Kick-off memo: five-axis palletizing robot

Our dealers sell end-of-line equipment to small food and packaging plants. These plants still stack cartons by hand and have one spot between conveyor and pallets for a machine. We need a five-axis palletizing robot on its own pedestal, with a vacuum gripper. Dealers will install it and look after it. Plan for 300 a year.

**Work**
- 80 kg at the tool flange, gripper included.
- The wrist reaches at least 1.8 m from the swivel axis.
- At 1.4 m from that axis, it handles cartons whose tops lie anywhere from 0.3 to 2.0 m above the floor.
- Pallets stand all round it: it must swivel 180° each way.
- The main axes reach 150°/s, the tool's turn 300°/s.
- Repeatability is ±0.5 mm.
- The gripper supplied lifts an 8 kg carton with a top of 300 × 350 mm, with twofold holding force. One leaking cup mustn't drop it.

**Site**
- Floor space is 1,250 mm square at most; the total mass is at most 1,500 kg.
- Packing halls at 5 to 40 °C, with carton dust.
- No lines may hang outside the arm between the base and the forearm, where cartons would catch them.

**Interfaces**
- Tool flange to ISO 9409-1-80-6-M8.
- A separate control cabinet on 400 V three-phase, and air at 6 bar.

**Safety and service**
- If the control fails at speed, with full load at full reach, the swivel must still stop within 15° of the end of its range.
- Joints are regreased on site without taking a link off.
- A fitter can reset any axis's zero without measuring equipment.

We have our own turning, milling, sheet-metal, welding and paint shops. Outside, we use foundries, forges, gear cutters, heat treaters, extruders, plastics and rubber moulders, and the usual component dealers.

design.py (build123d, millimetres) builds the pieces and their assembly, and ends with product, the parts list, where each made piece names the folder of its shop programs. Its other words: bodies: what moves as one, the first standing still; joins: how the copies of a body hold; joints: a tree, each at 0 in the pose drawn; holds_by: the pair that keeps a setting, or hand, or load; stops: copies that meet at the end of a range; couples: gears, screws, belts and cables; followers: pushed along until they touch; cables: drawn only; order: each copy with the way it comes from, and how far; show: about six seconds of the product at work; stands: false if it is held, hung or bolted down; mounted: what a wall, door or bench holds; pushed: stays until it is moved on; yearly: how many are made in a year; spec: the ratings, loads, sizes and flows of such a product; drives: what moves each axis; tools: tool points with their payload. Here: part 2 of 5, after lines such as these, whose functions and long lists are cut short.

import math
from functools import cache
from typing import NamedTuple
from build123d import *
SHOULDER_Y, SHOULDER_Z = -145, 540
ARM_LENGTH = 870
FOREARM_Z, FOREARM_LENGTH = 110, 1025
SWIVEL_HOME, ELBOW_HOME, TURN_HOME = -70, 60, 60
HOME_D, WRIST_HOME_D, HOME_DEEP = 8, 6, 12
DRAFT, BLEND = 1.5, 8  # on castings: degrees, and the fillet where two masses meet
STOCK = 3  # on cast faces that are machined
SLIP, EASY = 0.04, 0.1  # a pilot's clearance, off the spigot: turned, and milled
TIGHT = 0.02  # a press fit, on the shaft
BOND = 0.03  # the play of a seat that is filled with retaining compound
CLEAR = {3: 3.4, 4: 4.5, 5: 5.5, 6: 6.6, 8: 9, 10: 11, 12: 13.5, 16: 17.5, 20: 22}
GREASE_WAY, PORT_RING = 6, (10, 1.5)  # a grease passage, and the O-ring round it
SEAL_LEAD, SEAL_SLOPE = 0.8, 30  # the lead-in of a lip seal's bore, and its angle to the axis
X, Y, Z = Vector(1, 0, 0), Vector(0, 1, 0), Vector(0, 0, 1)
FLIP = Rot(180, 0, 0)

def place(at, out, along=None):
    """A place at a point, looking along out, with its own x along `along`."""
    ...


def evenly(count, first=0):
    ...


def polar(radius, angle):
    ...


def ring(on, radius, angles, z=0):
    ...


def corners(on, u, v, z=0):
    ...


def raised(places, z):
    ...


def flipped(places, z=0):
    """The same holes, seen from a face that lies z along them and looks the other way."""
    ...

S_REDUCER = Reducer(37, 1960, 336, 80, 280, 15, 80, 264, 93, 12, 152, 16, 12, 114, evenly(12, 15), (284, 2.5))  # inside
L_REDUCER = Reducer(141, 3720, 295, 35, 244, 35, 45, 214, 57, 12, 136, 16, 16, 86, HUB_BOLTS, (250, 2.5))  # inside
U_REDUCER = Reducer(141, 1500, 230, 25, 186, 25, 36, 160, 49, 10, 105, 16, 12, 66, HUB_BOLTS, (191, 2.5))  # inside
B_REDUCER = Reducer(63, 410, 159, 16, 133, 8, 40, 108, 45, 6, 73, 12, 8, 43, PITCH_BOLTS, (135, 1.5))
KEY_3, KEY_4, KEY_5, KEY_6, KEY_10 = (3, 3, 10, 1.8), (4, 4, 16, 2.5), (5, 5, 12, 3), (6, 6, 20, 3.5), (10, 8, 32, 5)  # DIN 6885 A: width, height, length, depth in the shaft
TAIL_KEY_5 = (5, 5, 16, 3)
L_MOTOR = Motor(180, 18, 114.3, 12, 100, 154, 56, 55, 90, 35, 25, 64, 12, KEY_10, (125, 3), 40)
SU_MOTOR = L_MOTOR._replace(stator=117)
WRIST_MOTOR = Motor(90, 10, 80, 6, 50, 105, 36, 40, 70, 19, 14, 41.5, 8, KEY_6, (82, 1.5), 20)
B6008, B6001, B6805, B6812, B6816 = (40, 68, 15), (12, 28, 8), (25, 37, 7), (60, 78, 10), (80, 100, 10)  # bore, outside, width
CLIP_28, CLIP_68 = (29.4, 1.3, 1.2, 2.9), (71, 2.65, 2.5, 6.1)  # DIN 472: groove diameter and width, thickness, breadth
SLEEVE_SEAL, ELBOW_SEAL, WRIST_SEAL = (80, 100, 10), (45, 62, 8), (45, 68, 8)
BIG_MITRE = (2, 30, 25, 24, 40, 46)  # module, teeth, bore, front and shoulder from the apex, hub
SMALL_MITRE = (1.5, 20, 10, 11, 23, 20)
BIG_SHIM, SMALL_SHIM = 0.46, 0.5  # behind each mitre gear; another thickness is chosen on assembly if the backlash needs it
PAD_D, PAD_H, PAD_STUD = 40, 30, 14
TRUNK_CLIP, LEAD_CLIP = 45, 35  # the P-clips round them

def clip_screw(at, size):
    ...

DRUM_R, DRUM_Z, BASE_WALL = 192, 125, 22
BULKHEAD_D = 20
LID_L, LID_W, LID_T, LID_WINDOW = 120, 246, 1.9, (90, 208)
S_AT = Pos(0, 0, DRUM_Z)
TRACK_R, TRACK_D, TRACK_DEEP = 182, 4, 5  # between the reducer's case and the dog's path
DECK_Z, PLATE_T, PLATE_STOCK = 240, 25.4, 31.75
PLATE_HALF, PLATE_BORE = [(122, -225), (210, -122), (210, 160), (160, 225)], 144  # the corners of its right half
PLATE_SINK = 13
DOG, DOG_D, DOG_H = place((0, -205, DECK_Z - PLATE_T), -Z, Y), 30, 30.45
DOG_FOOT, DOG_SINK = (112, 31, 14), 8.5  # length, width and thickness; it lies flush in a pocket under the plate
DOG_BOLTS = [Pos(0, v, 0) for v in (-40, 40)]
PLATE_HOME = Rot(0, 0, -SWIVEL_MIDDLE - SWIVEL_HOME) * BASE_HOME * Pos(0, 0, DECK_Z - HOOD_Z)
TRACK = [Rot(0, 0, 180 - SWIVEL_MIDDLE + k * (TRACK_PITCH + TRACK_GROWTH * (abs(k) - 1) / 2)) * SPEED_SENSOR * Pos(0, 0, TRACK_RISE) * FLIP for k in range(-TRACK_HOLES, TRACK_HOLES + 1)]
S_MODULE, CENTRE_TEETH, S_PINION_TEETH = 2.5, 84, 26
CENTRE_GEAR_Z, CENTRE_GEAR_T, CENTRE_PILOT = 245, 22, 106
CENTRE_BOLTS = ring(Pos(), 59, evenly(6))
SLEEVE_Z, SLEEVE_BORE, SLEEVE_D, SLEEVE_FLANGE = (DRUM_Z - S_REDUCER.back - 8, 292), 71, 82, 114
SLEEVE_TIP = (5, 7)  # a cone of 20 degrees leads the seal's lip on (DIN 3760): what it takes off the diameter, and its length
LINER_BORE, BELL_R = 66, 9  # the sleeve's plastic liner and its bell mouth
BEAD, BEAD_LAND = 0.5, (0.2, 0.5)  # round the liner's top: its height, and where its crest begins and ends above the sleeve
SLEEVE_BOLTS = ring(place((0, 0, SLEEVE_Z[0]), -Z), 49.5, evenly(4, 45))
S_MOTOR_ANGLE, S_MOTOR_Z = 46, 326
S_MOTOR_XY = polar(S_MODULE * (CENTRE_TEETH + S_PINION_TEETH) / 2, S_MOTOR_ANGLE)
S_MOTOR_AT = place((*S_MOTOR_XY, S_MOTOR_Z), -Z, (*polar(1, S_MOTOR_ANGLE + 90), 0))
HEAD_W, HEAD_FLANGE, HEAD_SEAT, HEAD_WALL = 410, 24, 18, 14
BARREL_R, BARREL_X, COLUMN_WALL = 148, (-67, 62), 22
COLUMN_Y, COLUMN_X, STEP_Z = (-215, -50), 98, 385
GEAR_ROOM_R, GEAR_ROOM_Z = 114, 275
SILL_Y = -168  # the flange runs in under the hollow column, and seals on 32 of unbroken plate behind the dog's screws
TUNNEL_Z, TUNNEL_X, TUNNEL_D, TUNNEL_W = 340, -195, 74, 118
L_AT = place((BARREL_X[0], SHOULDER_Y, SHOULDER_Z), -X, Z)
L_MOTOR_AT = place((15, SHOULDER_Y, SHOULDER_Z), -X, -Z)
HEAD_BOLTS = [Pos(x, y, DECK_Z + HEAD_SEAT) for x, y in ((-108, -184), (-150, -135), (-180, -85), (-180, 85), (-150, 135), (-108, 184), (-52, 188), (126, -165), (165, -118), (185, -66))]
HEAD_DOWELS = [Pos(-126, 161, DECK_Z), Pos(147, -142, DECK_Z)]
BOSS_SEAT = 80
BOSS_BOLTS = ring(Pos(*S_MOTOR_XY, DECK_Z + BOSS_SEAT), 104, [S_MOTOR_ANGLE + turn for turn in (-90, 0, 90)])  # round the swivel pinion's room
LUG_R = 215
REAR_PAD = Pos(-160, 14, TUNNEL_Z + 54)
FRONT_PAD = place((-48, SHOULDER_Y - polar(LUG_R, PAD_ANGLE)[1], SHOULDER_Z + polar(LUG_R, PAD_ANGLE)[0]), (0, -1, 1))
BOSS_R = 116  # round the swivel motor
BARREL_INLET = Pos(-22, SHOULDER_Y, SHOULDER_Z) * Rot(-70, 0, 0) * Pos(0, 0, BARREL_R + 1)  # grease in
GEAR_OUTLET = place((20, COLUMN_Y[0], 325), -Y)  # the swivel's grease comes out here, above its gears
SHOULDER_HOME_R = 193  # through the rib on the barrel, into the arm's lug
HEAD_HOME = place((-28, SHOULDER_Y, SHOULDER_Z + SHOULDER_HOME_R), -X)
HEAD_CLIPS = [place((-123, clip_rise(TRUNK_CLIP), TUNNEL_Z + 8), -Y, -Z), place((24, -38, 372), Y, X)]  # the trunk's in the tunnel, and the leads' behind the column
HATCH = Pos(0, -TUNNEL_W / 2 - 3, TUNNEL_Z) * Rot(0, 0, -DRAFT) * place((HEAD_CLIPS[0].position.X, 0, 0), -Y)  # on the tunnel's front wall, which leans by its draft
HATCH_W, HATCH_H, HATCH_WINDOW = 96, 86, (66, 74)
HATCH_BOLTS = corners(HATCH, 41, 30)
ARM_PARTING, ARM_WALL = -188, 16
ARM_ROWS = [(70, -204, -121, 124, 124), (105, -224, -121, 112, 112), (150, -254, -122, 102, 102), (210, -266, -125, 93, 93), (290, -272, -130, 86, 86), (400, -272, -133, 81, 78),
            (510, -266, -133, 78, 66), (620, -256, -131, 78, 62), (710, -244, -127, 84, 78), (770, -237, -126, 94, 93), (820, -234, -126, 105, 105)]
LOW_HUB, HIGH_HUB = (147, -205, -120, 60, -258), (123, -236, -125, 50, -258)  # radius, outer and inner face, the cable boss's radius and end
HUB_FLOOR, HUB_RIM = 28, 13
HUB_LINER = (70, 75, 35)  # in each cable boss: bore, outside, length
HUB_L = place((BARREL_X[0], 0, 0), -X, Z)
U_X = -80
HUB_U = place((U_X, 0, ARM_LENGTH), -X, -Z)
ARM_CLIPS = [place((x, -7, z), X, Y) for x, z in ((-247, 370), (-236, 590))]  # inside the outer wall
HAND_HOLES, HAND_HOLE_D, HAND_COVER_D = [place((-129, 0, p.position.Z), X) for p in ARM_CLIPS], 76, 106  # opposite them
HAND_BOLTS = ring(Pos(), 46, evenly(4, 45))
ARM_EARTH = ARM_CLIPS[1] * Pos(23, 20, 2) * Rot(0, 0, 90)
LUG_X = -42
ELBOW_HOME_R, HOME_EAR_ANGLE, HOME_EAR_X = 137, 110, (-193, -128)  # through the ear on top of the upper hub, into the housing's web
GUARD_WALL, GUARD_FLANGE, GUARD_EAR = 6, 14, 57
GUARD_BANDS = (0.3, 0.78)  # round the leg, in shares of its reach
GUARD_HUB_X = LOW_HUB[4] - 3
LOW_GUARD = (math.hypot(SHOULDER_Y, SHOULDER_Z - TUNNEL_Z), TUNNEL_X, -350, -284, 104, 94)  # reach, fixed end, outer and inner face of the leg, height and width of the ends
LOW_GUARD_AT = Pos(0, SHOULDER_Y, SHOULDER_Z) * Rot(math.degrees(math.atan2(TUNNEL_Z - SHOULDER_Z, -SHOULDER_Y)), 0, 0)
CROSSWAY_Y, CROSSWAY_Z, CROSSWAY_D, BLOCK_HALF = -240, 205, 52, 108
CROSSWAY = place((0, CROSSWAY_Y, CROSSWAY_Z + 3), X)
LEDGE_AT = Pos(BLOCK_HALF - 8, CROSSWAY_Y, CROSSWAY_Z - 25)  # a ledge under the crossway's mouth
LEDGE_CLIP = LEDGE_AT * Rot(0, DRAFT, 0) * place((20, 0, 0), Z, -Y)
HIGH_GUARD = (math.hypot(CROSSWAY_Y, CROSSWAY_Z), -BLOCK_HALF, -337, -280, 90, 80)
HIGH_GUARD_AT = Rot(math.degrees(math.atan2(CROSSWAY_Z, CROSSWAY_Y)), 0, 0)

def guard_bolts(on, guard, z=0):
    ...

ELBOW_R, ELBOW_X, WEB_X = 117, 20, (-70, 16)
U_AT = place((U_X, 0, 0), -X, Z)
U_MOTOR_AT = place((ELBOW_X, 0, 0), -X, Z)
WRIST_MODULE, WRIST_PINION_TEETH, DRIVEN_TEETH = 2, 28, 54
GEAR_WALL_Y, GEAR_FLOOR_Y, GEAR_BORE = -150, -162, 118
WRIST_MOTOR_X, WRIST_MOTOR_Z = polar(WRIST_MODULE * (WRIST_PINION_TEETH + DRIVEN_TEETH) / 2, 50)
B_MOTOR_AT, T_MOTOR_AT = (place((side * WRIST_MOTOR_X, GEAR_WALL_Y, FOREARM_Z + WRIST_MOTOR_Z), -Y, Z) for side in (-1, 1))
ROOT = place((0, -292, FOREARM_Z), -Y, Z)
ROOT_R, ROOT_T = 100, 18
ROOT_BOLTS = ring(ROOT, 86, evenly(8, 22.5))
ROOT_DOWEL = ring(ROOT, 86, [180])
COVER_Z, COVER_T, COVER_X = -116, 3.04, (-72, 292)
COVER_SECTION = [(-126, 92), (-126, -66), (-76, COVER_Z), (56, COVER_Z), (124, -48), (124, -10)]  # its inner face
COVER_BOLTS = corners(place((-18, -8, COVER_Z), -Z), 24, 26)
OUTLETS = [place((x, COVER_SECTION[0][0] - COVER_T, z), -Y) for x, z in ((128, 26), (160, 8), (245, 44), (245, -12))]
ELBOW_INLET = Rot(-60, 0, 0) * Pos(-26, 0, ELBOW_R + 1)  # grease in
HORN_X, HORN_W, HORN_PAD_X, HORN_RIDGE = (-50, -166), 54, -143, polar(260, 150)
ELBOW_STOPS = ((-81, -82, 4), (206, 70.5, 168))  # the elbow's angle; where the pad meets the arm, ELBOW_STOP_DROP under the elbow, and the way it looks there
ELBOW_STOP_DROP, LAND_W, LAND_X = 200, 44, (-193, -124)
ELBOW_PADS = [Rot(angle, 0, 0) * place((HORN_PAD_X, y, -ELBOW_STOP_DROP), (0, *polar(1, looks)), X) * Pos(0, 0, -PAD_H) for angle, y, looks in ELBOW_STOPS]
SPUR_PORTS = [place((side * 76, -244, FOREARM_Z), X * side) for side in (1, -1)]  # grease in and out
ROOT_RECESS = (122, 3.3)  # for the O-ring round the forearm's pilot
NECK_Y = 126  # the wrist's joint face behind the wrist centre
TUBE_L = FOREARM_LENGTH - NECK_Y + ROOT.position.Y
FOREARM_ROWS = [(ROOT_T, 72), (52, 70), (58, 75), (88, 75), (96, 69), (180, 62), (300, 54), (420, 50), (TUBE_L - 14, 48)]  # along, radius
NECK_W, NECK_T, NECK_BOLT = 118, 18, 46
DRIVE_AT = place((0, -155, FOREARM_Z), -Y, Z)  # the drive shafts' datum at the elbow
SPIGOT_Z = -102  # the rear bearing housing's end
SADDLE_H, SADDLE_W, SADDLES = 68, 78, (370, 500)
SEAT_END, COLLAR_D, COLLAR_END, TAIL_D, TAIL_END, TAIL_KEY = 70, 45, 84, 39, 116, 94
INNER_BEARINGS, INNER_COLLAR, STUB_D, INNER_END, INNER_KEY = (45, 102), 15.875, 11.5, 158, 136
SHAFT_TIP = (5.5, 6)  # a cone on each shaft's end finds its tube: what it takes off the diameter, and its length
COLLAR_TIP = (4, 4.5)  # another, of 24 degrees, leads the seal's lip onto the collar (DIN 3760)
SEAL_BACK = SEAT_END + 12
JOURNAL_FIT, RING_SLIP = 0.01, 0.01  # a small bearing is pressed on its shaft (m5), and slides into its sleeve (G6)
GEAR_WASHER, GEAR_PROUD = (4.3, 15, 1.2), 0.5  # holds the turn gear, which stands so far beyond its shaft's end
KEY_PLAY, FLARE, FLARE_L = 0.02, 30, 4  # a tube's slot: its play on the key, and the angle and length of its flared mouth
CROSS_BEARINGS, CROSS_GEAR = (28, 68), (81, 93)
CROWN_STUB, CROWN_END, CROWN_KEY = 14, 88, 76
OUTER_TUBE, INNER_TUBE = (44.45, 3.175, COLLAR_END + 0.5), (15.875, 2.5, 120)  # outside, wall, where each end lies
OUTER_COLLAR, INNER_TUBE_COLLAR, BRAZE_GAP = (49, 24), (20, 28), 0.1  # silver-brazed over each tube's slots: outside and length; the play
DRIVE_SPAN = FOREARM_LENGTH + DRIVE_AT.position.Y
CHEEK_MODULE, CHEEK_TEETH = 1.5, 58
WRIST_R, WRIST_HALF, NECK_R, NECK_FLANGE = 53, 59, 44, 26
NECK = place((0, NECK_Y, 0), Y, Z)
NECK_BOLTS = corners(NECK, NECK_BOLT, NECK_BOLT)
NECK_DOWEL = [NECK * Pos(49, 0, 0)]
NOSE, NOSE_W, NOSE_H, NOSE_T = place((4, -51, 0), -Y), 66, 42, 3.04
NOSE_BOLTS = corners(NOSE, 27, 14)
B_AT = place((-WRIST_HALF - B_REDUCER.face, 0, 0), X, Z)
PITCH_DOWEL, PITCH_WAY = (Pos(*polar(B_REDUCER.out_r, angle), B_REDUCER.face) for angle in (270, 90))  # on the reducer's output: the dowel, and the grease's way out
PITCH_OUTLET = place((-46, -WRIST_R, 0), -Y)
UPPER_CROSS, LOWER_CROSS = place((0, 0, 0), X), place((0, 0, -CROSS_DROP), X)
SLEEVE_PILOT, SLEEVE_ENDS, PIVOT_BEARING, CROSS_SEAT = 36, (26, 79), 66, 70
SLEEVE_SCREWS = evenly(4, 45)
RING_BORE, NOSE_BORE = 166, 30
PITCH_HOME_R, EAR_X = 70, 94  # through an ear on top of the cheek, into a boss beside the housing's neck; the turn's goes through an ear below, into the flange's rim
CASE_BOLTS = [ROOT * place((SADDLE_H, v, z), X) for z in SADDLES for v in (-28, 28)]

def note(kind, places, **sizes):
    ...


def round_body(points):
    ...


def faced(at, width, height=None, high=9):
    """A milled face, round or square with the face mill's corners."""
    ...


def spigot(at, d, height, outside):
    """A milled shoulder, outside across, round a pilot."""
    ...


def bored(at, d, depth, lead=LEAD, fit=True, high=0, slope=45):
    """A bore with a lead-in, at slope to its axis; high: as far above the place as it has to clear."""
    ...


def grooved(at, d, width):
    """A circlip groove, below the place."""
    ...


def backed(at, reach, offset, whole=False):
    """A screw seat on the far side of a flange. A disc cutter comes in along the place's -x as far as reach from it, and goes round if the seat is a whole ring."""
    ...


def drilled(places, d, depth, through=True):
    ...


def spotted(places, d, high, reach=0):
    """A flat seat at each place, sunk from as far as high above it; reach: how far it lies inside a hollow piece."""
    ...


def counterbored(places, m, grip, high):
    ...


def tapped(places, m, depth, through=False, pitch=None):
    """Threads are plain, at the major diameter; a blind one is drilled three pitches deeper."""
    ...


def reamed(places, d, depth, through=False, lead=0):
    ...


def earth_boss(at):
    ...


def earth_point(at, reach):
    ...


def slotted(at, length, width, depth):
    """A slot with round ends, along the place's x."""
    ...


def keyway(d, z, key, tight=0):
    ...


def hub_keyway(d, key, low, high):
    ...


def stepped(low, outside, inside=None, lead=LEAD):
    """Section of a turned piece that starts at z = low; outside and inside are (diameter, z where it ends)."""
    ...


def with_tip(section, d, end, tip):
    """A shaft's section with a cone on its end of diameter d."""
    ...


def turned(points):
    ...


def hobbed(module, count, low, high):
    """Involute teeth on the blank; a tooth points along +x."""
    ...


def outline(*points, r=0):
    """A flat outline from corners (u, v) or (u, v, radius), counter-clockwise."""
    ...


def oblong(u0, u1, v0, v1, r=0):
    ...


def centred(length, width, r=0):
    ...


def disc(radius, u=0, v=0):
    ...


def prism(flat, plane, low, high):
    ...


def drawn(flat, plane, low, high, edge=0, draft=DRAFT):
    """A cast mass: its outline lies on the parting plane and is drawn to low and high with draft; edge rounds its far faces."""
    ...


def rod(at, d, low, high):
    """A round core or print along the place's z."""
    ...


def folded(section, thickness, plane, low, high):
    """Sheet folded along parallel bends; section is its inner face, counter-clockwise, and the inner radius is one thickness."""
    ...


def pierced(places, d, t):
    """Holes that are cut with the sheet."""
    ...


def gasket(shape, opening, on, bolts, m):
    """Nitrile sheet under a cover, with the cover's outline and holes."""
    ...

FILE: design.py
# ================================================================ swivel
def make_red_plate():
    """Milled flat on both sides: the head seals on it."""
    under, out_face, skim = DECK_Z - PLATE_T, DRUM_Z + S_REDUCER.face, (PLATE_STOCK - PLATE_T) / 2
    with BuildPart() as plate:
        add(prism(outline(*PLATE_HALF, *[(-x, y) for x, y in PLATE_HALF[::-1]], r=20), Plane.XY, under - skim, DECK_Z + skim))
        add(rod(Pos(), PLATE_BORE, under - skim, DECK_Z + skim), mode=Mode.SUBTRACT)
        for side in (-1, 1):
            faced(place((side * 120, 0, under), -Z), 300, 540)
            faced(Pos(side * 120, 0, DECK_Z), 300, 540)
        bored(place((0, 0, under), -Z), S_REDUCER.output, out_face - under)
        slotted(DOG * Rot(0, 0, 90), DOG_FOOT[0] + EASY, DOG_FOOT[1] + EASY, DOG_FOOT[2])
        tapped([DOG * p for p in raised(DOG_BOLTS, -DOG_FOOT[2])], 8, PLATE_T - DOG_FOOT[2], through=True)
        counterbored(S_REDUCER.out_bolts(S_AT, DECK_Z - PLATE_SINK - out_face), S_REDUCER.out_m, DECK_Z - PLATE_SINK - out_face, PLATE_SINK)
        tapped(raised(HEAD_BOLTS, -HEAD_SEAT), 16, PLATE_T, through=True)
        tapped(raised(BOSS_BOLTS, -BOSS_SEAT), 12, PLATE_T, through=True)
        reamed(HEAD_DOWELS, 12, PLATE_T, through=True)
        reamed([PLATE_HOME], HOME_D, PLATE_T, through=True)
        drilled(TRACK, TRACK_D, TRACK_DEEP, through=False)
    return plate.part


def make_overrun_dog():
    """A round tooth on a long foot. The ends of the foot's pocket take the blow, and two screws its moment."""
    length, width, thickness = DOG_FOOT
    with BuildPart() as dog:
        with BuildSketch(Plane.XY.offset(-thickness)):
            SlotOverall(length, width, rotation=90)
        extrude(amount=thickness + DOG_H)
        note("rim", [place((0, 0, -thickness), -Z, Y)], length=length, width=width, depth=thickness + 0.5)
        spigot(Pos(), DOG_D, DOG_H, DOG_D + 126)
        counterbored(raised(DOG_BOLTS, -DOG_SINK), 8, thickness - DOG_SINK, DOG_SINK)
    return dog.part


SLEEVE_BEARING_Z = CENTRE_GEAR_Z + CENTRE_GEAR_T - B6816[2]


def make_cable_sleeve():
    low, high = SLEEVE_Z
    with BuildPart() as sleeve:
        land = B6816[0] - BOND
        section = stepped(low, [(SLEEVE_FLANGE, low + 8), (SLEEVE_D + 2 - SLIP, low + 24), (SLEEVE_D + 1, SLEEVE_BEARING_Z), (land, high)], [(SLEEVE_BORE, high)], lead=0.8)
        turned(with_tip(section, land, high, SLEEVE_TIP))
        drilled(SLEEVE_BOLTS, CLEAR[6], 8)
    return sleeve.part


def make_sleeve_liner():
    """Keeps the harness off the steel."""
    low, high, outside, rim = SLEEVE_Z[0], SLEEVE_Z[1] + 2, SLEEVE_BORE + 4 * TIGHT, LINER_BORE + 2 * BELL_R + 2
    bead = [(outside, SLEEVE_Z[1] + BEAD_LAND[0] - BEAD), *[(SLEEVE_BORE + 2 * BEAD, SLEEVE_Z[1] + z) for z in BEAD_LAND]]
    with BuildPart() as liner:
        turned([(rim, low - BELL_R - 1), (rim, low), (outside, low), *bead, (outside - 1, high), (LINER_BORE, high, 1.5), (LINER_BORE, low - BELL_R - 1, BELL_R)])
    return liner.part


def make_centre_gear():
    with BuildPart() as gear:
        turned(stepped(0, [(S_MODULE * (CENTRE_TEETH + 2), CENTRE_GEAR_T)], [(CENTRE_PILOT, 4), (95, CENTRE_GEAR_T - B6816[2]), (B6816[1] - TIGHT, CENTRE_GEAR_T)]))
        counterbored(raised(CENTRE_BOLTS, CENTRE_GEAR_T - 7), 6, CENTRE_GEAR_T - 7, 7)
        hobbed(S_MODULE, CENTRE_TEETH, 0, CENTRE_GEAR_T)
    return gear.part


def make_swivel_pinion():
    """z from the motor's face; the end screw lies in a recess."""
    low, high = SU_MOTOR.shoulder, S_MOTOR_Z - CENTRE_GEAR_Z + 1
    teeth = high - CENTRE_GEAR_T - 2
    with BuildPart() as pinion:
        turned(stepped(low, [(54, teeth), (S_MODULE * (S_PINION_TEETH + 2), high)], [(SU_MOTOR.shaft, SU_MOTOR.end + 0.5), (46, high)]))
        hub_keyway(SU_MOTOR.shaft, KEY_10, low, SU_MOTOR.end + 0.5)
        hobbed(S_MODULE, S_PINION_TEETH, teeth, high)
    return pinion.part


# ================================================================ turning head
def lead_rib():
    """Behind the column, for the clip on the head's leads."""
    return HEAD_CLIPS[1] * drawn(oblong(-24, 36, -12, 12, 3), Plane.XY.offset(-18), 0, 18, draft=0.1)


@cache
def head_outside():
    half, low = HEAD_W / 2, DECK_Z - STOCK
    sx, sy = S_MOTOR_XY
    rear = sy + BOSS_R
    layer = lambda front, back, top: drawn(oblong(front, back, low - 20, top), Plane.YZ, -half - 10, half + 10, draft=1.1)
    flange = outline((-120, -half - 14), (120, -half - 14), (half, -120), (half, 120), (120, half + 14), (-120, half + 14), (-half, 120), (-half, -120), r=24)
    boss = outline((-24, sy - BOSS_R, 10), (sx + BOSS_R, sy - BOSS_R, BOSS_R - 1), (sx + BOSS_R, rear, BOSS_R - 1), (-24, rear, 10))
    pad = FRONT_PAD.position
    with BuildPart() as head:
        add(prism(flange, Plane.XY, low, DECK_Z + 40) & layer(-half - 8, half + 8, DECK_Z + HEAD_FLANGE + 1))
        add(prism(disc(GEAR_ROOM_R + HEAD_WALL), Plane.XY, low, 320) & layer(-half, half, GEAR_ROOM_Z + 21))
        fillet(head.edges(Select.NEW), BLEND)
        add(prism(boss, Plane.XY, low, 350) & layer(-half, rear - 1, S_MOTOR_Z + 6))
        add(drawn(oblong(*COLUMN_Y, low + 6, SHOULDER_Z - 40, 14), Plane.YZ, BARREL_X[0] + 4, BARREL_X[1] - 6, 10))
        add(drawn(oblong(COLUMN_Y[0] + 3, COLUMN_Y[1] - 3, low + 6, STEP_Z, 18), Plane.YZ, 0, COLUMN_X, 14))
        add(drawn(disc(BARREL_R + 1, SHOULDER_Y, SHOULDER_Z), Plane.YZ, BARREL_X[0] - STOCK, BARREL_X[1], 4))
        fillet(head.edges(Select.NEW), 3)
        add(drawn(oblong(-TUNNEL_W / 2 - 3, TUNNEL_W / 2 + 3, low + 6, REAR_PAD.position.Z + 6, 14), Plane.YZ, TUNNEL_X - STOCK, 0, 4))
        add(drawn(outline((pad.Y + 44, pad.Z + 44), (pad.Y - 28, pad.Z - 28, 8), (COLUMN_Y[0] + 28, pad.Z - 76), (COLUMN_Y[0] + 28, pad.Z + 44)), Plane.YZ, BARREL_X[0] - 6, 0, 4))
        rib = outline((-40, SHOULDER_Z + BARREL_R - 12), (26, SHOULDER_Z + BARREL_R - 12), (5, SHOULDER_Z + BARREL_R + 58, 5), (-28, SHOULDER_Z + BARREL_R + 55, 5))
        add(prism(rib, Plane.XZ, 100, 200) & drawn(oblong(SHOULDER_Y - 14, SHOULDER_Y + 14, SHOULDER_Z, SHOULDER_Z + 220), Plane.YZ, -50, 30))
        fillet(head.edges(Select.NEW), BLEND)
        add(lead_rib())
    return head.part


@cache
def head_gear_room():
    """Under the head: the swivel gears' room, and the hollow column."""
    low = Plane.XY.offset(DECK_Z - 10)
    front, back = COLUMN_Y[0] + COLUMN_WALL, COLUMN_Y[1] - COLUMN_WALL
    with BuildPart() as room:
        add(drawn(disc(100, *S_MOTOR_XY), low, 0, S_MOTOR_Z - 30 - low.origin.Z, 10))
        add([rod(p, 32, -BOSS_SEAT - 20, 0) for p in BOSS_BOLTS], mode=Mode.SUBTRACT)
        add(drawn(oblong(BARREL_X[0] + COLUMN_WALL + 2, BARREL_X[1] - COLUMN_WALL - 4, front, back, 12), low, 0, 230))
        add(drawn(oblong(0, COLUMN_X - COLUMN_WALL, front + 2, back - 2, 12), low, 0, STEP_Z - 17 - low.origin.Z, 8))
        add(rod(L_AT, 2 * BARREL_R - 4, -200, 50), mode=Mode.SUBTRACT)
        add(prism(oblong(-HEAD_W / 2, HEAD_W / 2, COLUMN_Y[0], SILL_Y, 6), low, -1, HEAD_FLANGE + 10), mode=Mode.SUBTRACT)
        add(rod(Pos(), 122, GEAR_ROOM_Z - 5, 400), mode=Mode.SUBTRACT)
        add(drawn(disc(GEAR_ROOM_R), low, 0, GEAR_ROOM_Z - low.origin.Z, 4))
        add(rod(S_MOTOR_AT, SU_MOTOR.pilot - 2 * STOCK, -10, 50))
    return room.part


@cache
def head_barrel_room():
    """The shoulder reducer's room, and the recess in which the motor stands."""
    wall = L_MOTOR_AT.position.X - BARREL_X[0]
    with BuildPart() as room:
        add(L_AT * round_body([(0, 10), (L_REDUCER.pilot - 2 * STOCK, 10), (L_REDUCER.pilot - 2 * STOCK, -40), (226, 24 - wall), (L_MOTOR.pilot - 2 * STOCK, 24 - wall), (L_MOTOR.pilot - 2 * STOCK, -wall - STOCK),
                               (250, -wall - STOCK), (262, -wall - 10), (266, BARREL_X[0] - BARREL_X[1] - 6), (0, BARREL_X[0] - BARREL_X[1] - 6)]))
        add([p * round_body([(0, -20), (56, -20), (26, -34), (0, -34)]) for p in L_MOTOR.bolts(L_MOTOR_AT)], mode=Mode.SUBTRACT)  # bosses keep the motor's threads out of the grease
    return room.part


@cache
def head_cable_room():
    """From the sleeve's mouth sideways to the lower guard."""
    with BuildPart() as room:
        add(prism(oblong(-TUNNEL_W / 2 + 16, TUNNEL_W / 2 - 16, TUNNEL_Z - 46, TUNNEL_Z + 38, 22), Plane.YZ, TUNNEL_X + 24, -10))
        add(rod(place((0, 0, TUNNEL_Z), X), TUNNEL_D, TUNNEL_X - 10, 0))
        add(rod(Pos(), 90, SLEEVE_Z[1] - 1, REAR_PAD.position.Z + 12))
        add(prism(centred(*HATCH_WINDOW, 8), Plane(HATCH), -40, 0))
        add([HEAD_CLIPS[0] * prism(oblong(-16, 46, -13, 13, 4), Plane.XY, -24, 0), lead_rib()], mode=Mode.SUBTRACT)  # seats for the clips
    return room.part


def make_turning_head():
    under = place((0, 0, GEAR_ROOM_Z), -Z)
    with BuildPart() as head:
        add(head_outside())
        add([head_gear_room(), head_barrel_room(), head_cable_room()], mode=Mode.SUBTRACT)
        faced(place((0, 0, DECK_Z), -Z), 500, 500)
        bored(under, SLEEVE_SEAL[1], SLEEVE_SEAL[2] + 1, SEAL_LEAD, slope=SEAL_SLOPE)
        bored(under, SLEEVE_D + 2, 24, lead=0, fit=False)
        reamed(flipped(HEAD_DOWELS), 12, 16)
        counterbored(BOSS_BOLTS, 12, BOSS_SEAT, 14)
        counterbored(HEAD_BOLTS, 16, HEAD_SEAT, 12)
        faced(S_MOTOR_AT * FLIP, SU_MOTOR.frame + 6, SU_MOTOR.frame + 6)
        bored(S_MOTOR_AT * FLIP, SU_MOTOR.pilot, 32)
        tapped(SU_MOTOR.bolts(S_MOTOR_AT), SU_MOTOR.bolt_m, 20)
        spotted([REAR_PAD], PAD_D + 4, 9)
        tapped([REAR_PAD], 10, 18, through=True)
        faced(L_AT, 2 * BARREL_R + 8, high=4)
        bored(L_AT, L_REDUCER.pilot, L_REDUCER.back + 3, lead=1)
        tapped(L_REDUCER.case_bolts(L_AT), L_REDUCER.case_m, 24)
        faced(place((TUNNEL_X, 0, TUNNEL_Z + 10), -X), 190, 160)
        tapped(guard_bolts(LOW_GUARD_AT, LOW_GUARD), 8, 14)
        faced(L_MOTOR_AT * FLIP, 244, high=5)
        bored(L_MOTOR_AT * FLIP, L_MOTOR.pilot, 26)
        tapped(L_MOTOR.bolts(L_MOTOR_AT), L_MOTOR.bolt_m, 20)
        tapped([FRONT_PAD], 10, 18)
        tapped([GEAR_OUTLET], 10, 26, through=True, pitch=1)
        tapped([BARREL_INLET], 10, 36, through=True, pitch=1)
        tapped(HATCH_BOLTS, 5, 9)
        tapped([clip_screw(at, size) for at, size in zip(HEAD_CLIPS, (TRUNK_CLIP, LEAD_CLIP))], 6, 10)
        spotted([HEAD_HOME], HOME_D + 5, 6)
        reamed([HEAD_HOME], HOME_D, 39, through=True)
    return head.part


def make_tunnel_cover():
    with BuildPart() as cover:
        extrude(centred(HATCH_W, HATCH_H, 6), LID_T)
        pierced([HATCH.inverse() * p for p in raised(HATCH_BOLTS, LID_T)], CLEAR[5], LID_T)
    return cover.part


# ================================================================ lower arm
def arm_section(z, outer, inner, front, rear, r):
    """Widest on the parting, with draft toward both faces."""
    lean = math.tan(math.radians(2))
    a, b, corner = (ARM_PARTING - outer) * lean, (inner - ARM_PARTING) * lean, min(r, 0.75 * (ARM_PARTING - outer))
    return Plane.XY.offset(z) * outline((outer, a - front, corner), (ARM_PARTING, -front), (inner, b - front, r * 0.7), (inner, rear - b, r * 0.7), (ARM_PARTING, rear), (outer, rear - a, corner))


ARM_PLANE = Plane.YZ.offset(ARM_PARTING)

HUBS = ((LOW_HUB, 0, 1), (HIGH_HUB, ARM_LENGTH, -1))  # sizes, height, the way to the arm's middle


@cache
def arm_outside():
    with BuildPart() as arm:
        loft([arm_section(*row, 30) for row in ARM_ROWS])
        for (radius, outer, inner, boss, end), z, way in HUBS:
            add(drawn(disc(radius + 1, 0, z), ARM_PLANE, outer - ARM_PARTING, inner + STOCK - ARM_PARTING, 5))
        for (radius, outer, inner, boss, end), z, way in HUBS:
            floor, r = inner - HUB_FLOOR, radius - HUB_RIM
            add(place((0, 0, z), -X) * round_body([(0, -floor), (2 * r - 14, -floor), (2 * r - 5, 5 - floor), (2 * r + 2, 285), (0, 285)]), mode=Mode.SUBTRACT)
            add(drawn(disc(boss + 2, 0, z), Plane.YZ.offset(floor + 2), end - floor - 2, 0, 6))
            fillet(arm.edges(Select.NEW), 6)
            add(drawn(oblong(7 - boss, boss - 7, *sorted((z, z + way * (radius + 14))), 8), Plane.YZ.offset(floor + 2), (end + 9 if way > 0 else outer) - floor - 2, 0, 7))
        lug = outline((-26, LUG_R - 34), (26, LUG_R - 34), (26, LUG_R + 18), (-26, LUG_R + 18), r=9)
        add(drawn(lug, Plane.YZ.offset(-128), 0, LUG_X + 128, 5))
        fillet(arm.edges(Select.NEW), BLEND)
        add(drawn(outline((-12, LUG_R), (12, LUG_R), (12, LUG_R + 80), (-12, LUG_R + 80), r=4), Plane.YZ.offset(-134), 0, 44) & prism(outline((-140, LUG_R), (-92, LUG_R), (-92, LUG_R + 16), (-136, LUG_R + 78)), Plane.XZ, -20, 20))
        add([p * round_body([(0, -21), (HAND_COVER_D + 8, -21), (HAND_COVER_D + 2, 0), (0, 0)]) for p in HAND_HOLES])
        ear = Rot(0, 0, HOME_EAR_ANGLE) * oblong(ELBOW_HOME_R - 24, ELBOW_HOME_R + 13, -13, 13, 7)
        add(drawn(Pos(0, ARM_LENGTH) * ear, ARM_PLANE, *[x - ARM_PARTING for x in HOME_EAR_X], 2))
        lean = (HORN_PAD_X - ARM_PARTING) * math.tan(math.radians(DRAFT))
        for _, y, looks in ELBOW_STOPS:
            land = Pos(y, ARM_LENGTH - ELBOW_STOP_DROP) * Rot(0, 0, looks) * oblong(-lean, 24, -LAND_W / 2, LAND_W / 2, 4)
            add(drawn(land, ARM_PLANE, *[x - ARM_PARTING for x in LAND_X], 2))
    return arm.part


@cache
def arm_room():
    """The harness's way from hub to hub."""
    rows = [(z, outer + ARM_WALL, inner - ARM_WALL, front - ARM_WALL, rear - ARM_WALL) for z, outer, inner, front, rear in ARM_ROWS[2:-1]]
    rows = [(160, *rows[0][1:]), *rows[1:-1], (742, -225, -143, 72, 69)]
    with BuildPart() as room:
        loft([arm_section(*row, 20) for row in rows])
        for (radius, outer, inner, boss, end), z, way in HUBS:
            floor = inner - HUB_FLOOR + 4
            add(rod(place((0, 0, z), -X), HUB_LINER[1] - 2 * STOCK, -floor, 4 - end))
            add(prism(oblong((end + 20 if way > 0 else outer + 11), floor - 1, 18 - boss, boss - 18, 10), Plane.XY, *sorted((z, z + way * 170))))
        add([rod(p, HAND_HOLE_D, -30, 10) for p in HAND_HOLES])
        add([p * prism(oblong(-14, 44, -13, top, 5), Plane.XY, -16, 0) for p, top in zip(ARM_CLIPS, (13, 34))], mode=Mode.SUBTRACT)  # seats for the clips
        add(earth_boss(ARM_EARTH), mode=Mode.SUBTRACT)
    return room.part


def hub_bolts(reducer, on, hub):
    """The seats of the screws that hold a hub to its reducer's output."""
    return reducer.out_bolts(on, on.position.X - reducer.face - hub[2] + HUB_FLOOR - 2)


def hub_dowel(reducer, on):
    return ring(on, reducer.out_r, [25], reducer.face)


def hub_outlet(reducer, on, z=0):
    """The grease leaves a reducer through its output and the hub, between two screws."""
    return ring(on, reducer.out_r, [195], reducer.face + z)[0]


HUB_OUTLETS = [hub_outlet(L_REDUCER, HUB_L, HUB_FLOOR - 6), hub_outlet(U_REDUCER, HUB_U, HUB_FLOOR - 6)]


def make_lower_arm():
    with BuildPart() as arm:
        add(arm_outside())
        add(arm_room(), mode=Mode.SUBTRACT)
        for reducer, on, hub in ((L_REDUCER, HUB_L, LOW_HUB), (U_REDUCER, HUB_U, HIGH_HUB)):
            face = place((hub[2], 0, on.position.Z), X)
            faced(face, 2 * hub[0] + 8)
            bored(face, reducer.output, 4)
            reamed(flipped(hub_dowel(reducer, on)), 10, 13)
            counterbored(hub_bolts(reducer, on, hub), reducer.out_m, HUB_FLOOR - 6, 8)
            bored(place((hub[4], 0, on.position.Z), -X), *HUB_LINER[1:])
        for p in HUB_OUTLETS:
            spotted([p], 12, 8)
            tapped([p], 10, HUB_FLOOR - 6, through=True, pitch=1)
        tapped([hole * p for hole in HAND_HOLES for p in HAND_BOLTS], 5, 9)
        tapped([clip_screw(at, TRUNK_CLIP) for at in ARM_CLIPS], 6, 10)
        earth_point(ARM_EARTH, HAND_HOLES[1].position.X - ARM_EARTH.position.X)
        reamed([place((LUG_X, 0, SHOULDER_HOME_R), X)], HOME_D, HOME_DEEP)
        reamed([Pos(0, 0, ARM_LENGTH) * place((HOME_EAR_X[1], *polar(ELBOW_HOME_R, HOME_EAR_ANGLE)), X)], HOME_D, HOME_EAR_X[1] - HOME_EAR_X[0], through=True)
    return arm.part


def make_arm_cover():
    with BuildPart() as cover:
        extrude(disc(HAND_COVER_D / 2), LID_T)
        pierced(raised(HAND_BOLTS, LID_T), CLEAR[5], LID_T)
    return cover.part


# ================================================================ cable guards
def guard_shape(guard, wall):
    """A U from the fixed end round to the joint's axis; wall gives the room inside. Both ends run on."""
    reach, fixed, outer, inner, height, width = guard
    h, depth = height / 2 - wall, width / 2 - wall
    side = outline((fixed + 60, reach + h), (outer + wall, reach + h, 46 - wall), (outer + wall, -h, 40 - wall), (GUARD_HUB_X + 60, -h), (GUARD_HUB_X + 60, h),
                   (inner - wall, h, 8 + wall), (inner - wall, reach - h, 10 + wall), (fixed + 60, reach - h))
    with BuildPart() as shape:
        add(drawn(side, Plane.XY, -depth, depth))
        for level in (0, -1):
            rim = shape.faces().sort_by(Axis.Z)[level].edges()
            fillet([e for e in rim if not (e.geom_type == GeomType.LINE and abs((e % 0).X) < 0.01 and e.center().X > inner + 30)], (inner - outer) / 2 - 3 - wall)
    return shape.part


def guard_ends(guard, past):
    """All that lies beyond the two mouths."""
    reach, fixed = guard[:2]
    lean = 2
    return [prism(outline((x + past, 0), (x + past - lean, -80), (x + 99, -80), (x + 99, 80), (x + past - lean, 80)), Plane.XZ, -y - 80, 80 - y) for x, y in ((fixed + STOCK + lean, reach), (GUARD_HUB_X, 0))]


@cache
def guard_outside(guard):
    reach, fixed, outer, inner, _, width = guard
    ear = GUARD_EAR + 13
    flange = outline((reach - 56, 0), (reach - 54, -44, 24), (reach, -ear - 6, 16), (reach + 54, -44, 24), (reach + 56, 0), (reach + 54, 44, 24), (reach, ear + 6, 16), (reach - 54, 44, 24))
    with BuildPart() as shell:
        add(guard_shape(guard, 0))
        add(prism(flange, Plane.YZ, fixed - 30, fixed + 10) & drawn(oblong(fixed - GUARD_FLANGE - 4, fixed + 20, reach - 70, reach + 70), Plane.XY, -80, 80))
        for y in (share * reach for share in GUARD_BANDS):
            add(drawn(oblong(outer - 3, inner - 14, y - 7, y + 7, 5), Plane.XY, -width / 2 - 3, width / 2 + 3) & prism(oblong(outer - 4, inner + 2, -width / 2 - 3, width / 2 + 3, (inner - outer) / 2 - 1), Plane.XZ, -reach, 0))
        add(guard_ends(guard, 0), mode=Mode.SUBTRACT)
    return shell.part


def guard_piece(guard):
    with BuildPart() as shell:
        add(guard_outside(guard))
        add(guard_shape(guard, GUARD_WALL), mode=Mode.SUBTRACT)
        faced(place((guard[1], guard[0], 0), X), 150, 180)
        drilled(flipped(guard_bolts(Pos(), guard)), CLEAR[8], GUARD_FLANGE)
        for side in (-1, 1):
            backed(place((guard[1] - GUARD_FLANGE, guard[0], 0), X, side * Z), GUARD_EAR - 7.5, GUARD_EAR + 24)
    return shell.part


def make_lower_guard():
    return guard_piece(LOW_GUARD)


def make_upper_guard():
    return guard_piece(HIGH_GUARD)


# ================================================================ elbow housing
ELBOW_AXIS = place((0, 0, FOREARM_Z), -Y, Z)  # z: forward from the elbow


def horn():
    """The elbow's stop: its two flanks are the pads' seats."""
    lean = (HORN_X[0] - HORN_PAD_X) * math.tan(math.radians(DRAFT))
    front, rear = ([tuple((p * Pos(0, side * HORN_W / 2, lean)).position)[1:] for side in (-1, 1)] for p in ELBOW_PADS)
    return drawn(outline(*rear, *front, (*HORN_RIDGE, 20), r=6), Plane.YZ.offset(HORN_X[0]), HORN_X[1] - HORN_X[0], 0, 1.5)


def horn_seat(pad):
    """On the flank, which leans by its draft."""
    return pad * Rot(0, -DRAFT, 0)


@cache
def elbow_outside():
    front, back, top = -ROOT.position.Y + STOCK, -GEAR_WALL_Y - STOCK, FOREARM_Z + WRIST_MOTOR_Z
    web = outline((-60, -84), (-20, 60), (GEAR_WALL_Y + 6, 112), (-268, 112), (-268, 42, 20), (-170, 10, 90))
    with BuildPart() as housing:
        add(drawn(disc(ELBOW_R + 1), Plane.YZ, U_X - STOCK, ELBOW_X + STOCK, 4))
        add(drawn(oblong(-52, 36, COVER_Z - 5, -80, 8), Plane.YZ, -58, ELBOW_X, 3))
        fillet(housing.edges(Select.NEW), BLEND)
        add(drawn(web, Plane.YZ, *WEB_X, 12))
        fillet(housing.edges(Select.NEW), 6)
        add(ELBOW_AXIS * round_body([(0, back - 6), (130, back - 4), (150, back + 8), (152, front - 42), (2 * ROOT_R, front - 34), (2 * ROOT_R, front + 9), (0, front + 9)])
            & drawn(oblong(-front - 2, 0, 0, 2 * FOREARM_Z), Plane.YZ, -110, 110))
        add(drawn(oblong(GEAR_WALL_Y - 62, GEAR_WALL_Y + STOCK + 3, top - 56, top + 56, 12), Plane.YZ, -BLOCK_HALF, BLOCK_HALF, 7))
        add(drawn(oblong(CROSSWAY_Y - 50, CROSSWAY_Y + 50, CROSSWAY_Z - 57, CROSSWAY_Z + 57, 14), Plane.YZ, -BLOCK_HALF - STOCK, BLOCK_HALF - 4, 4))
        fillet(housing.edges(Select.NEW), 5)
        add(LEDGE_AT * drawn(oblong(-44, 16, -20, 0, 3), Plane.YZ, 0, 32))
        add(horn())
    return housing.part


@cache
def elbow_barrel_room():
    depth = ELBOW_X - U_X
    with BuildPart() as room:
        add(U_AT * round_body([(0, 10), (U_REDUCER.pilot - 2 * STOCK, 10), (U_REDUCER.pilot - 2 * STOCK, -30), (190, -36), (190, 30 - depth), (174, 22 - depth), (SU_MOTOR.pilot - 2 * STOCK, 22 - depth), (SU_MOTOR.pilot - 2 * STOCK, -depth - 10), (0, -depth - 10)]))
    return room.part


@cache
def elbow_gear_room():
    """The wrist's spur gears lie here."""
    with BuildPart() as room:
        add(rod(ELBOW_AXIS, GEAR_BORE - 2 * STOCK - 2, -GEAR_FLOOR_Y - 1, -ROOT.position.Y + 10))
        add(rod(ELBOW_AXIS, 30, -GEAR_FLOOR_Y - 5, -GEAR_FLOOR_Y))  # for the turn gear's screw
        add([rod(at, WRIST_MOTOR.pilot - 12, -10, 55) for at in (B_MOTOR_AT, T_MOTOR_AT)])
    return room.part


@cache
def elbow_cable_room():
    """The harness crosses here from the upper guard."""
    with BuildPart() as room:
        add(rod(CROSSWAY, CROSSWAY_D, -BLOCK_HALF - 10, BLOCK_HALF + 6))
    return room.part


def elbow_web_room():
    """Cored from below, so that the web is a box with two thick sides and a closed top."""
    return prism(outline((-120, -50), (-119, 24), (-102, 68), (-136, 80), (-142, 42), (-192, 10), r=10), Plane.YZ, -46, -8)


def make_elbow_housing():
    with BuildPart() as housing:
        add(elbow_outside())
        add([elbow_barrel_room(), elbow_gear_room(), elbow_cable_room(), elbow_web_room()], mode=Mode.SUBTRACT)
        faced(U_AT, 2 * ELBOW_R + 8, high=4)
        bored(U_AT, U_REDUCER.pilot, U_REDUCER.back + 3, lead=1)
        tapped(U_REDUCER.case_bolts(U_AT), U_REDUCER.case_m, 23)
        faced(HIGH_GUARD_AT * place((-BLOCK_HALF, HIGH_GUARD[0] + 12, 0), -X), 140, 176)
        tapped(guard_bolts(HIGH_GUARD_AT, HIGH_GUARD), 8, 16)
        faced(U_MOTOR_AT * FLIP, 2 * ELBOW_R + 8, high=4)
        bored(U_MOTOR_AT * FLIP, SU_MOTOR.pilot, 24)
        tapped(SU_MOTOR.bolts(U_MOTOR_AT), SU_MOTOR.bolt_m, 22)
        faced(ROOT, 2 * ROOT_R + 8)
        bored(ROOT, *ROOT_RECESS)
        bored(ROOT * Pos(0, 0, -ROOT_RECESS[1]), GEAR_BORE, 28 - ROOT_RECESS[1], lead=0)
        bored(ROOT, GEAR_BORE - 2, GEAR_FLOOR_Y - ROOT.position.Y - 1, lead=0, fit=False)
        tapped(ROOT_BOLTS, 10, 22.5)
        reamed(ROOT_DOWEL, 8, 12)
        faced(place((0, GEAR_WALL_Y, FOREARM_Z + WRIST_MOTOR_Z + 14), Y), 280, 134)
        for at in (B_MOTOR_AT, T_MOTOR_AT):
            bored(at * FLIP, WRIST_MOTOR.pilot, 6)
            tapped(WRIST_MOTOR.bolts(at), WRIST_MOTOR.bolt_m, 13)
        faced(place((-18, -8, COVER_Z), -Z), 120, 130)
        tapped(COVER_BOLTS, 6, 12)
        for port in (ELBOW_INLET, *SPUR_PORTS):
            tapped([port], 10, 23, through=True, pitch=1)
        tapped([clip_screw(LEDGE_CLIP, TRUNK_CLIP)], 6, 12)
        tapped([horn_seat(p) for p in ELBOW_PADS], 10, 18)
        reamed([place((WEB_X[0], *polar(ELBOW_HOME_R, HOME_EAR_ANGLE + ELBOW_HOME)), -X)], HOME_D, HOME_DEEP)
    return housing.part


def make_elbow_cover():
    with BuildPart() as cover:
        add(folded(COVER_SECTION, COVER_T, Plane.YZ, *COVER_X))
        add(prism(oblong(COVER_X[0] - 10, ELBOW_X + 6, -56, 120, 6), Plane.XZ, 110, 140), mode=Mode.SUBTRACT)  # the housing's web passes here
        add(prism(oblong(0, BLOCK_HALF + 6, 40, 120, 6), Plane.XZ, 110, 140), mode=Mode.SUBTRACT)
        pierced(raised(COVER_BOLTS, COVER_T), CLEAR[6], COVER_T)
        pierced(OUTLETS, BULKHEAD_D + 0.4, COVER_T)
    return cover.part


# ================================================================ forearm
FORE_PLANE = Plane.YZ  # the parting: its normal is the robot's up
DRIVE_Z = ROOT.position.Y - DRIVE_AT.position.Y  # the drive shafts' datum along the forearm


@cache
def forearm_outside():
    rear = [(0, SPIGOT_Z - 4), (88, SPIGOT_Z - 3), (92, -40), (GEAR_BORE + 6, -22), (GEAR_BORE + 6, -5), (2 * ROOT_R, -3), (2 * ROOT_R, ROOT_T + 2), (160, ROOT_T + 4)]
    with BuildPart() as tube:
        add(round_body([*rear, *[(2 * r, max(z, ROOT_T + 10)) for z, r in FOREARM_ROWS], (96, TUBE_L - 8), (76, TUBE_L), (75, TUBE_L + 11), (0, TUBE_L + 12)]))
        half = NECK_W / 2
        flange = outline((-half, -half + 1), (0, -half - 1), (half, -half + 1), (half, half - 1), (0, half + 1), (-half, half - 1))
        add(prism(flange, Plane.XY, TUBE_L - 40, TUBE_L + 20) & prism(oblong(-half, half, -half - 1, half + 1, 14), Plane.XY, TUBE_L - 40, TUBE_L + 20)
            & drawn(oblong(-80, 80, TUBE_L - NECK_T - 4, TUBE_L + 5), FORE_PLANE, -70, 70))
        for z in SADDLES:
            add(drawn(oblong(-SADDLE_W / 2 - 1, SADDLE_W / 2 + 1, z - 14, z + 14, 10), FORE_PLANE, 0, SADDLE_H + STOCK, 2))
            fillet(tube.edges(Select.NEW), BLEND)
    return tube.part


@cache
def forearm_room():
    rows = [(2 * r - 18, z) for z, r in FOREARM_ROWS[4:-1]]
    return round_body([(0, SPIGOT_Z - 8), (54, SPIGOT_Z - 8), (54, -46), (70, -34), (94, -10), (96, ROOT_T), (120, 50), *rows, (78, TUBE_L - 30), (54, TUBE_L - 12), (54, TUBE_L + 16), (0, TUBE_L + 16)])


def make_forearm():
    rear, front = place((0, 0, SPIGOT_Z), -Z), Pos(0, 0, TUBE_L)
    own = lambda places: [ROOT.inverse() * p for p in places]
    seat = DRIVE_Z + SEAT_END - SPIGOT_Z
    with BuildPart() as tube:
        add(forearm_outside())
        add(forearm_room(), mode=Mode.SUBTRACT)
        faced(rear, 130)
        bored(rear, B6008[1], seat)
        bored(rear * Pos(0, 0, -seat), ELBOW_SEAL[1], SEAL_BACK - SEAT_END, SEAL_LEAD, slope=SEAL_SLOPE)
        grooved(rear * Pos(0, 0, 2 * B6008[2] - seat + CLIP_68[1]), *CLIP_68[:2])
        spigot(FLIP, GEAR_BORE - EASY, 22, GEAR_BORE + 128)
        reamed(flipped(own(ROOT_DOWEL)), 8, 14)
        drilled(flipped(own(ROOT_BOLTS)), CLEAR[10], ROOT_T)
        backed(place((0, 0, ROOT_T), -Z), 75.5, 115.5, whole=True)
        faced(front * Pos(0, 0, 8), 130)
        spigot(front, B6008[1] - EASY, 8, B6008[1] + 128)
        drilled(corners(front, NECK_BOLT, NECK_BOLT), CLEAR[10], NECK_T)
        for turn in evenly(4, 45):
            backed(front * Pos(0, 0, -NECK_T) * Rot(0, 0, turn), 54.5, 86)
        reamed([front * NECK.inverse() * p for p in NECK_DOWEL], 8, 11)
        for z in SADDLES:
            faced(place((SADDLE_H, 0, z), X), 150, 64)
        tapped(own(CASE_BOLTS), 8, 14)
    return tube.part


# ================================================================ wrist drive
def make_wrist_pinion():
    """z from the motor's shoulder. The pitch motor carries it one way round, the turn motor the other."""
    length = WRIST_MOTOR.end + 0.5 - WRIST_MOTOR.shoulder
    with BuildPart() as pinion:
        turned(stepped(0, [(WRIST_MODULE * (WRIST_PINION_TEETH + 2), 13), (38, length)], [(WRIST_MOTOR.shaft, length)]))
        hub_keyway(WRIST_MOTOR.shaft, KEY_6, 0, length)
        hobbed(WRIST_MODULE, WRIST_PINION_TEETH, 0, 13)
    return pinion.part


def wheel(module, count, bore, key, low, high, hub, holes=()):
    """A spur gear with 10 of teeth and a hub behind them."""
    with BuildPart() as gear:
        turned(stepped(low, [(module * (count + 2), low + 10), (hub, high)], [(bore, high)]))
        hub_keyway(bore, key, low, high)
        if holes:
            drilled(raised(holes, low + 10), 14, 10)
        hobbed(module, count, low, low + 10)
    return gear.part


def make_pitch_gear():
    """It goes on with its shaft in the forearm, so it slides onto its key, in retaining compound: no press works through the bearings."""
    return wheel(WRIST_MODULE, DRIVEN_TEETH, BIG_MITRE[2] + TIGHT + BOND, KEY_5, *BIG_MITRE[3:])


def make_turn_gear():
    """It slides onto its key in retaining compound as well, and an end screw draws it against the shaft's shoulder."""
    return wheel(WRIST_MODULE, DRIVEN_TEETH, SMALL_MITRE[2] + TIGHT + BOND, KEY_3, SMALL_MITRE[3] - GEAR_PROUD, *SMALL_MITRE[4:])


def make_cheek_gear():
    """The sleeve's screws go in through its four holes, and the whole cartridge is pulled out by them."""
    return wheel(CHEEK_MODULE, CHEEK_TEETH, SMALL_MITRE[2], KEY_3, *CROSS_GEAR, 24, sleeve_bolts(Rot(0, 0, -7), 0))


def make_pitch_shim():
    """Between a pitch mitre gear and its bearing."""
    with BuildPart() as shim:
        extrude(disc(BIG_MITRE[5] / 2) - disc(BIG_MITRE[2] / 2 + 0.15), BIG_SHIM)
    return shim.part


BIG_KEY, SMALL_KEY = sum(BIG_MITRE[3:5]) / 2, sum(SMALL_MITRE[3:5]) / 2
INNER_CLIP = INNER_BEARINGS[1] + B6001[2]


def make_hollow_shaft():
    """One at each end of the outer tube; the inner shaft runs in it."""
    tail = TAIL_D - SLIP
    outside = [(BIG_MITRE[2] + TIGHT, BIG_MITRE[4]), (B6008[0] + TIGHT / 2, SEAT_END), (COLLAR_D, COLLAR_END), (tail, TAIL_END)]
    with BuildPart() as shaft:
        section = stepped(BIG_MITRE[3], outside, [(14, INNER_BEARINGS[0] - 1), (24, INNER_BEARINGS[0]), (B6001[1] + BOND, TAIL_END)])
        turned(with_tip(with_tip(section, COLLAR_D, COLLAR_END, COLLAR_TIP), tail, TAIL_END, SHAFT_TIP))
        grooved(Pos(0, 0, INNER_CLIP + CLIP_28[1]), *CLIP_28[:2])
        keyway(BIG_MITRE[2], BIG_KEY, KEY_5)
        keyway(TAIL_D, TAIL_KEY, TAIL_KEY_5, TIGHT)  # P9
    return shaft.part


def make_inner_shaft():
    journal, stub = B6001[0] + JOURNAL_FIT, STUB_D - SLIP
    outside = [(SMALL_MITRE[2] + TIGHT, SMALL_MITRE[4]), (journal, INNER_BEARINGS[0] + B6001[2]), (INNER_COLLAR, INNER_BEARINGS[1]), (journal, INNER_CLIP + 1), (stub, INNER_END)]
    with BuildPart() as shaft:
        turned(with_tip(stepped(SMALL_MITRE[3], outside, lead=0.3), stub, INNER_END, SHAFT_TIP))
        tapped([place((0, 0, SMALL_MITRE[3]), -Z)], 4, 10)
        keyway(SMALL_MITRE[2], SMALL_KEY, KEY_3)
        keyway(STUB_D, INNER_KEY, KEY_4, TIGHT)  # P9
    return shaft.part


def make_crown_shaft():
    """From the pitch mitre gear into the pitch reducer, whose input carries this end on its own two bearings."""
    seat = BIG_MITRE[4] + B6008[2]
    with BuildPart() as shaft:
        turned(stepped(BIG_MITRE[3], [(BIG_MITRE[2] + TIGHT, BIG_MITRE[4]), (B6008[0] + TIGHT / 2, seat), (COLLAR_D + 1, seat + 3), (CROWN_STUB - SLIP / 2, CROWN_END)]))
        keyway(BIG_MITRE[2], BIG_KEY, KEY_5)
        keyway(CROWN_STUB, CROWN_KEY, KEY_5)
    return shaft.part


def make_cross_shaft():
    journal, seat = B6001[0] + JOURNAL_FIT, SMALL_MITRE[2] + TIGHT
    outside = [(seat, SMALL_MITRE[4]), (journal, CROSS_BEARINGS[0] + B6001[2]), (INNER_COLLAR, CROSS_BEARINGS[1]), (journal, CROSS_GEAR[0]), (seat, CROSS_GEAR[1])]
    with BuildPart() as shaft:
        turned(stepped(SMALL_MITRE[3], outside, lead=0.3))
        keyway(SMALL_MITRE[2], SMALL_KEY, KEY_3)
        keyway(SMALL_MITRE[2], sum(CROSS_GEAR) / 2, KEY_3)
    return shaft.part


def drive_tube(tube, key, key_z, socket, end):
    """A floating tube; z = 0 is the datum at the elbow. Each end has a close socket with a lead-in, and a slot whose flared mouth finds the shaft's key."""
    d, wall, start = tube
    reach, width = key_z + key[2] / 2 + 0.5 - start, key[0] + KEY_PLAY
    with BuildPart() as shaft:
        add(round_body([(d - 2 * wall, start), (d, start), (d, DRIVE_SPAN - start), (d - 2 * wall, DRIVE_SPAN - start)]))
        for z, way in ((start, -Z), (DRIVE_SPAN - start, Z)):
            if socket > 25:
                bored(place((0, 0, z), way), socket, end - start, lead=1)
            else:
                reamed([place((0, 0, z), way)], socket, end - start, lead=1)
            mouth = place((d / 2, 0, z), X, way)
            slotted(mouth, 2 * reach, width, wall + 1.5)
            for side in (-1, 1):
                slotted(mouth * Pos(-FLARE_L, 0, 0) * Rot(0, 0, side * FLARE) * Pos(FLARE_L, 0, 0), 2 * FLARE_L + width - 0.2, width - 0.2, wall + 1.5)
    return shaft.part


def make_outer_tube():
    return drive_tube(OUTER_TUBE, TAIL_KEY_5, TAIL_KEY, TAIL_D, TAIL_END - 2)


def make_inner_tube():
    return drive_tube(INNER_TUBE, KEY_4, INNER_KEY, STUB_D, INNER_END + 2)


def tube_collar(tube, sizes):
    """Closes a tube's slot to a keyway: the key can lift 0.6 at most out of its seat, and the slot can't spread."""
    with BuildPart() as hoop:
        turned(stepped(0, [sizes], [(tube[0] + BRAZE_GAP, sizes[1])]))
    return hoop.part


def make_outer_collar():
    return tube_collar(OUTER_TUBE, OUTER_COLLAR)


def make_inner_collar():
    return tube_collar(INNER_TUBE, INNER_TUBE_COLLAR)


def sleeve_bolts(on, z):
    return ring(on, 23.5, SLEEVE_SCREWS, z)


CROSS_CLIP = CROSS_BEARINGS[1] + B6001[2]
SLEEVE_INSIDE = [(24, CROSS_BEARINGS[0]), (B6001[1] + RING_SLIP, SLEEVE_ENDS[1])]
PIVOT_HEADS, CROSS_HEADS = SLEEVE_ENDS[1] - 5.5, CROSS_SEAT + 4


def make_pivot_sleeve():
    """Carries the fork's bearing outside and the upper cross shaft inside."""
    with BuildPart() as sleeve:
        turned(stepped(SLEEVE_ENDS[0], [(SLEEVE_PILOT - SLIP, WRIST_HALF), (B6812[0] + TIGHT, PIVOT_BEARING + B6812[2]), (65, SLEEVE_ENDS[1])], SLEEVE_INSIDE, lead=0.4))  # m5
        grooved(Pos(0, 0, CROSS_CLIP + CLIP_28[1]), *CLIP_28[:2])
        counterbored(sleeve_bolts(Pos(), PIVOT_HEADS), 5, PIVOT_HEADS - WRIST_HALF, SLEEVE_ENDS[1] - PIVOT_HEADS)
    return sleeve.part


def make_cross_sleeve():
    with BuildPart() as sleeve:
        turned(stepped(SLEEVE_ENDS[0], [(SLEEVE_PILOT - SLIP, CROSS_SEAT), (58, CROSS_HEADS), (36, SLEEVE_ENDS[1])], SLEEVE_INSIDE, lead=0.4))
        grooved(Pos(0, 0, CROSS_CLIP + CLIP_28[1]), *CLIP_28[:2])
        drilled(sleeve_bolts(Pos(), CROSS_HEADS), CLEAR[5], CROSS_HEADS - CROSS_SEAT)
    return sleeve.part


# ================================================================ wrist housing and fork
@cache
def wrist_outside():
    half, reach = NECK_W / 2, WRIST_HALF + STOCK
    flange = outline((-half + 1, -half), (half - 1, -half), (half + 1, 0), (half - 1, half), (-half + 1, half), (-half - 1, 0))
    with BuildPart() as housing:
        add(rod(UPPER_CROSS, 2 * WRIST_R, -70, 70) & drawn(oblong(-reach - 1, reach + 1, -70, 70), Plane.XY, -70, 70))
        add(NECK * round_body([(0, -NECK_Y), (2 * NECK_R + 6, -NECK_Y), (2 * NECK_R + 6, 38 - NECK_Y), (2 * NECK_R, 63 - NECK_Y), (2 * NECK_R, -8), (0, -8)]))
        add(prism(flange, Plane.XZ, -NECK_Y - 20, 40 - NECK_Y) & prism(oblong(-half - 1, half + 1, -half, half, 14), Plane.XZ, -NECK_Y - 20, 40 - NECK_Y)
            & drawn(oblong(-80, 80, NECK_Y - NECK_FLANGE, NECK_Y + 5), Plane.XY, -70, 70))
        fillet(housing.edges(Select.NEW), BLEND)
        add(drawn(oblong(NOSE.position.X - NOSE_W / 2 - 2, NOSE.position.X + NOSE_W / 2 + 2, NOSE.position.Y - STOCK - 1.5, 0, 4), Plane.XY, -NOSE_H / 2 - 1, NOSE_H / 2 + 1, 3))
        add(drawn(oblong(36, reach, 42, PITCH_HOME_R + 9, 4), Plane.XY, -9, 9, 3))
    return housing.part


@cache
def wrist_room():
    """The mitre gears' room."""
    with BuildPart() as room:
        add(UPPER_CROSS * round_body([(0, -70), (58, -70), (58, -38), (72, -32), (72, 28), (62, 34), (30, 34), (30, 70), (0, 70)]))
        add(rod(NECK, 58, -NECK_Y, 12))
    return room.part

def make_wrist_housing():
    left, right = place((-WRIST_HALF, 0, 0), -X), place((WRIST_HALF, 0, 0), X)
    with BuildPart() as housing:
        add(wrist_outside())
        add(wrist_room(), mode=Mode.SUBTRACT)
        faced(NECK, 180)
        bored(NECK, B6008[1], NECK_Y - BIG_MITRE[4], SEAL_LEAD, slope=SEAL_SLOPE)
        bored(NECK, 64, NECK_Y - 14, lead=0, fit=False)
        grooved(NECK * Pos(0, 0, SEAT_END + CLIP_68[1] - NECK_Y), *CLIP_68[:2])
        tapped(NECK_BOLTS, 10, NECK_FLANGE, through=True)
        reamed(NECK_DOWEL, 8, 11)
        faced(left, 2 * WRIST_R + 24)
        bored(left, B6008[1], WRIST_HALF - BIG_MITRE[4])
        bored(left, 64, 30, lead=0, fit=False)
        tapped(flipped(B_REDUCER.out_bolts(B_AT)), B_REDUCER.out_m, 18)
        reamed(flipped([B_AT * PITCH_DOWEL]), 8, 13)
        drilled(flipped([B_AT * PITCH_WAY]), GREASE_WAY, 15, through=False)
        tapped([PITCH_OUTLET], 10, 9.5, pitch=1)
        faced(right, 2 * PITCH_HOME_R + 24)
        reamed([place((WRIST_HALF, PITCH_HOME_R, 0), X)], WRIST_HOME_D, HOME_DEEP)
        bored(right, SLEEVE_PILOT, 27)
        tapped(sleeve_bolts(UPPER_CROSS, WRIST_HALF), 5, 13)
        faced(NOSE, 170, 90)
        bored(NOSE, NOSE_BORE, 19, lead=0, fit=False)
        tapped(NOSE_BOLTS, 4, 9)
    return housing.part


def make_inspection_gasket():
    return gasket(centred(NOSE_W, NOSE_H, 6), disc(NOSE_BORE / 2), NOSE, NOSE_BOLTS, 4)
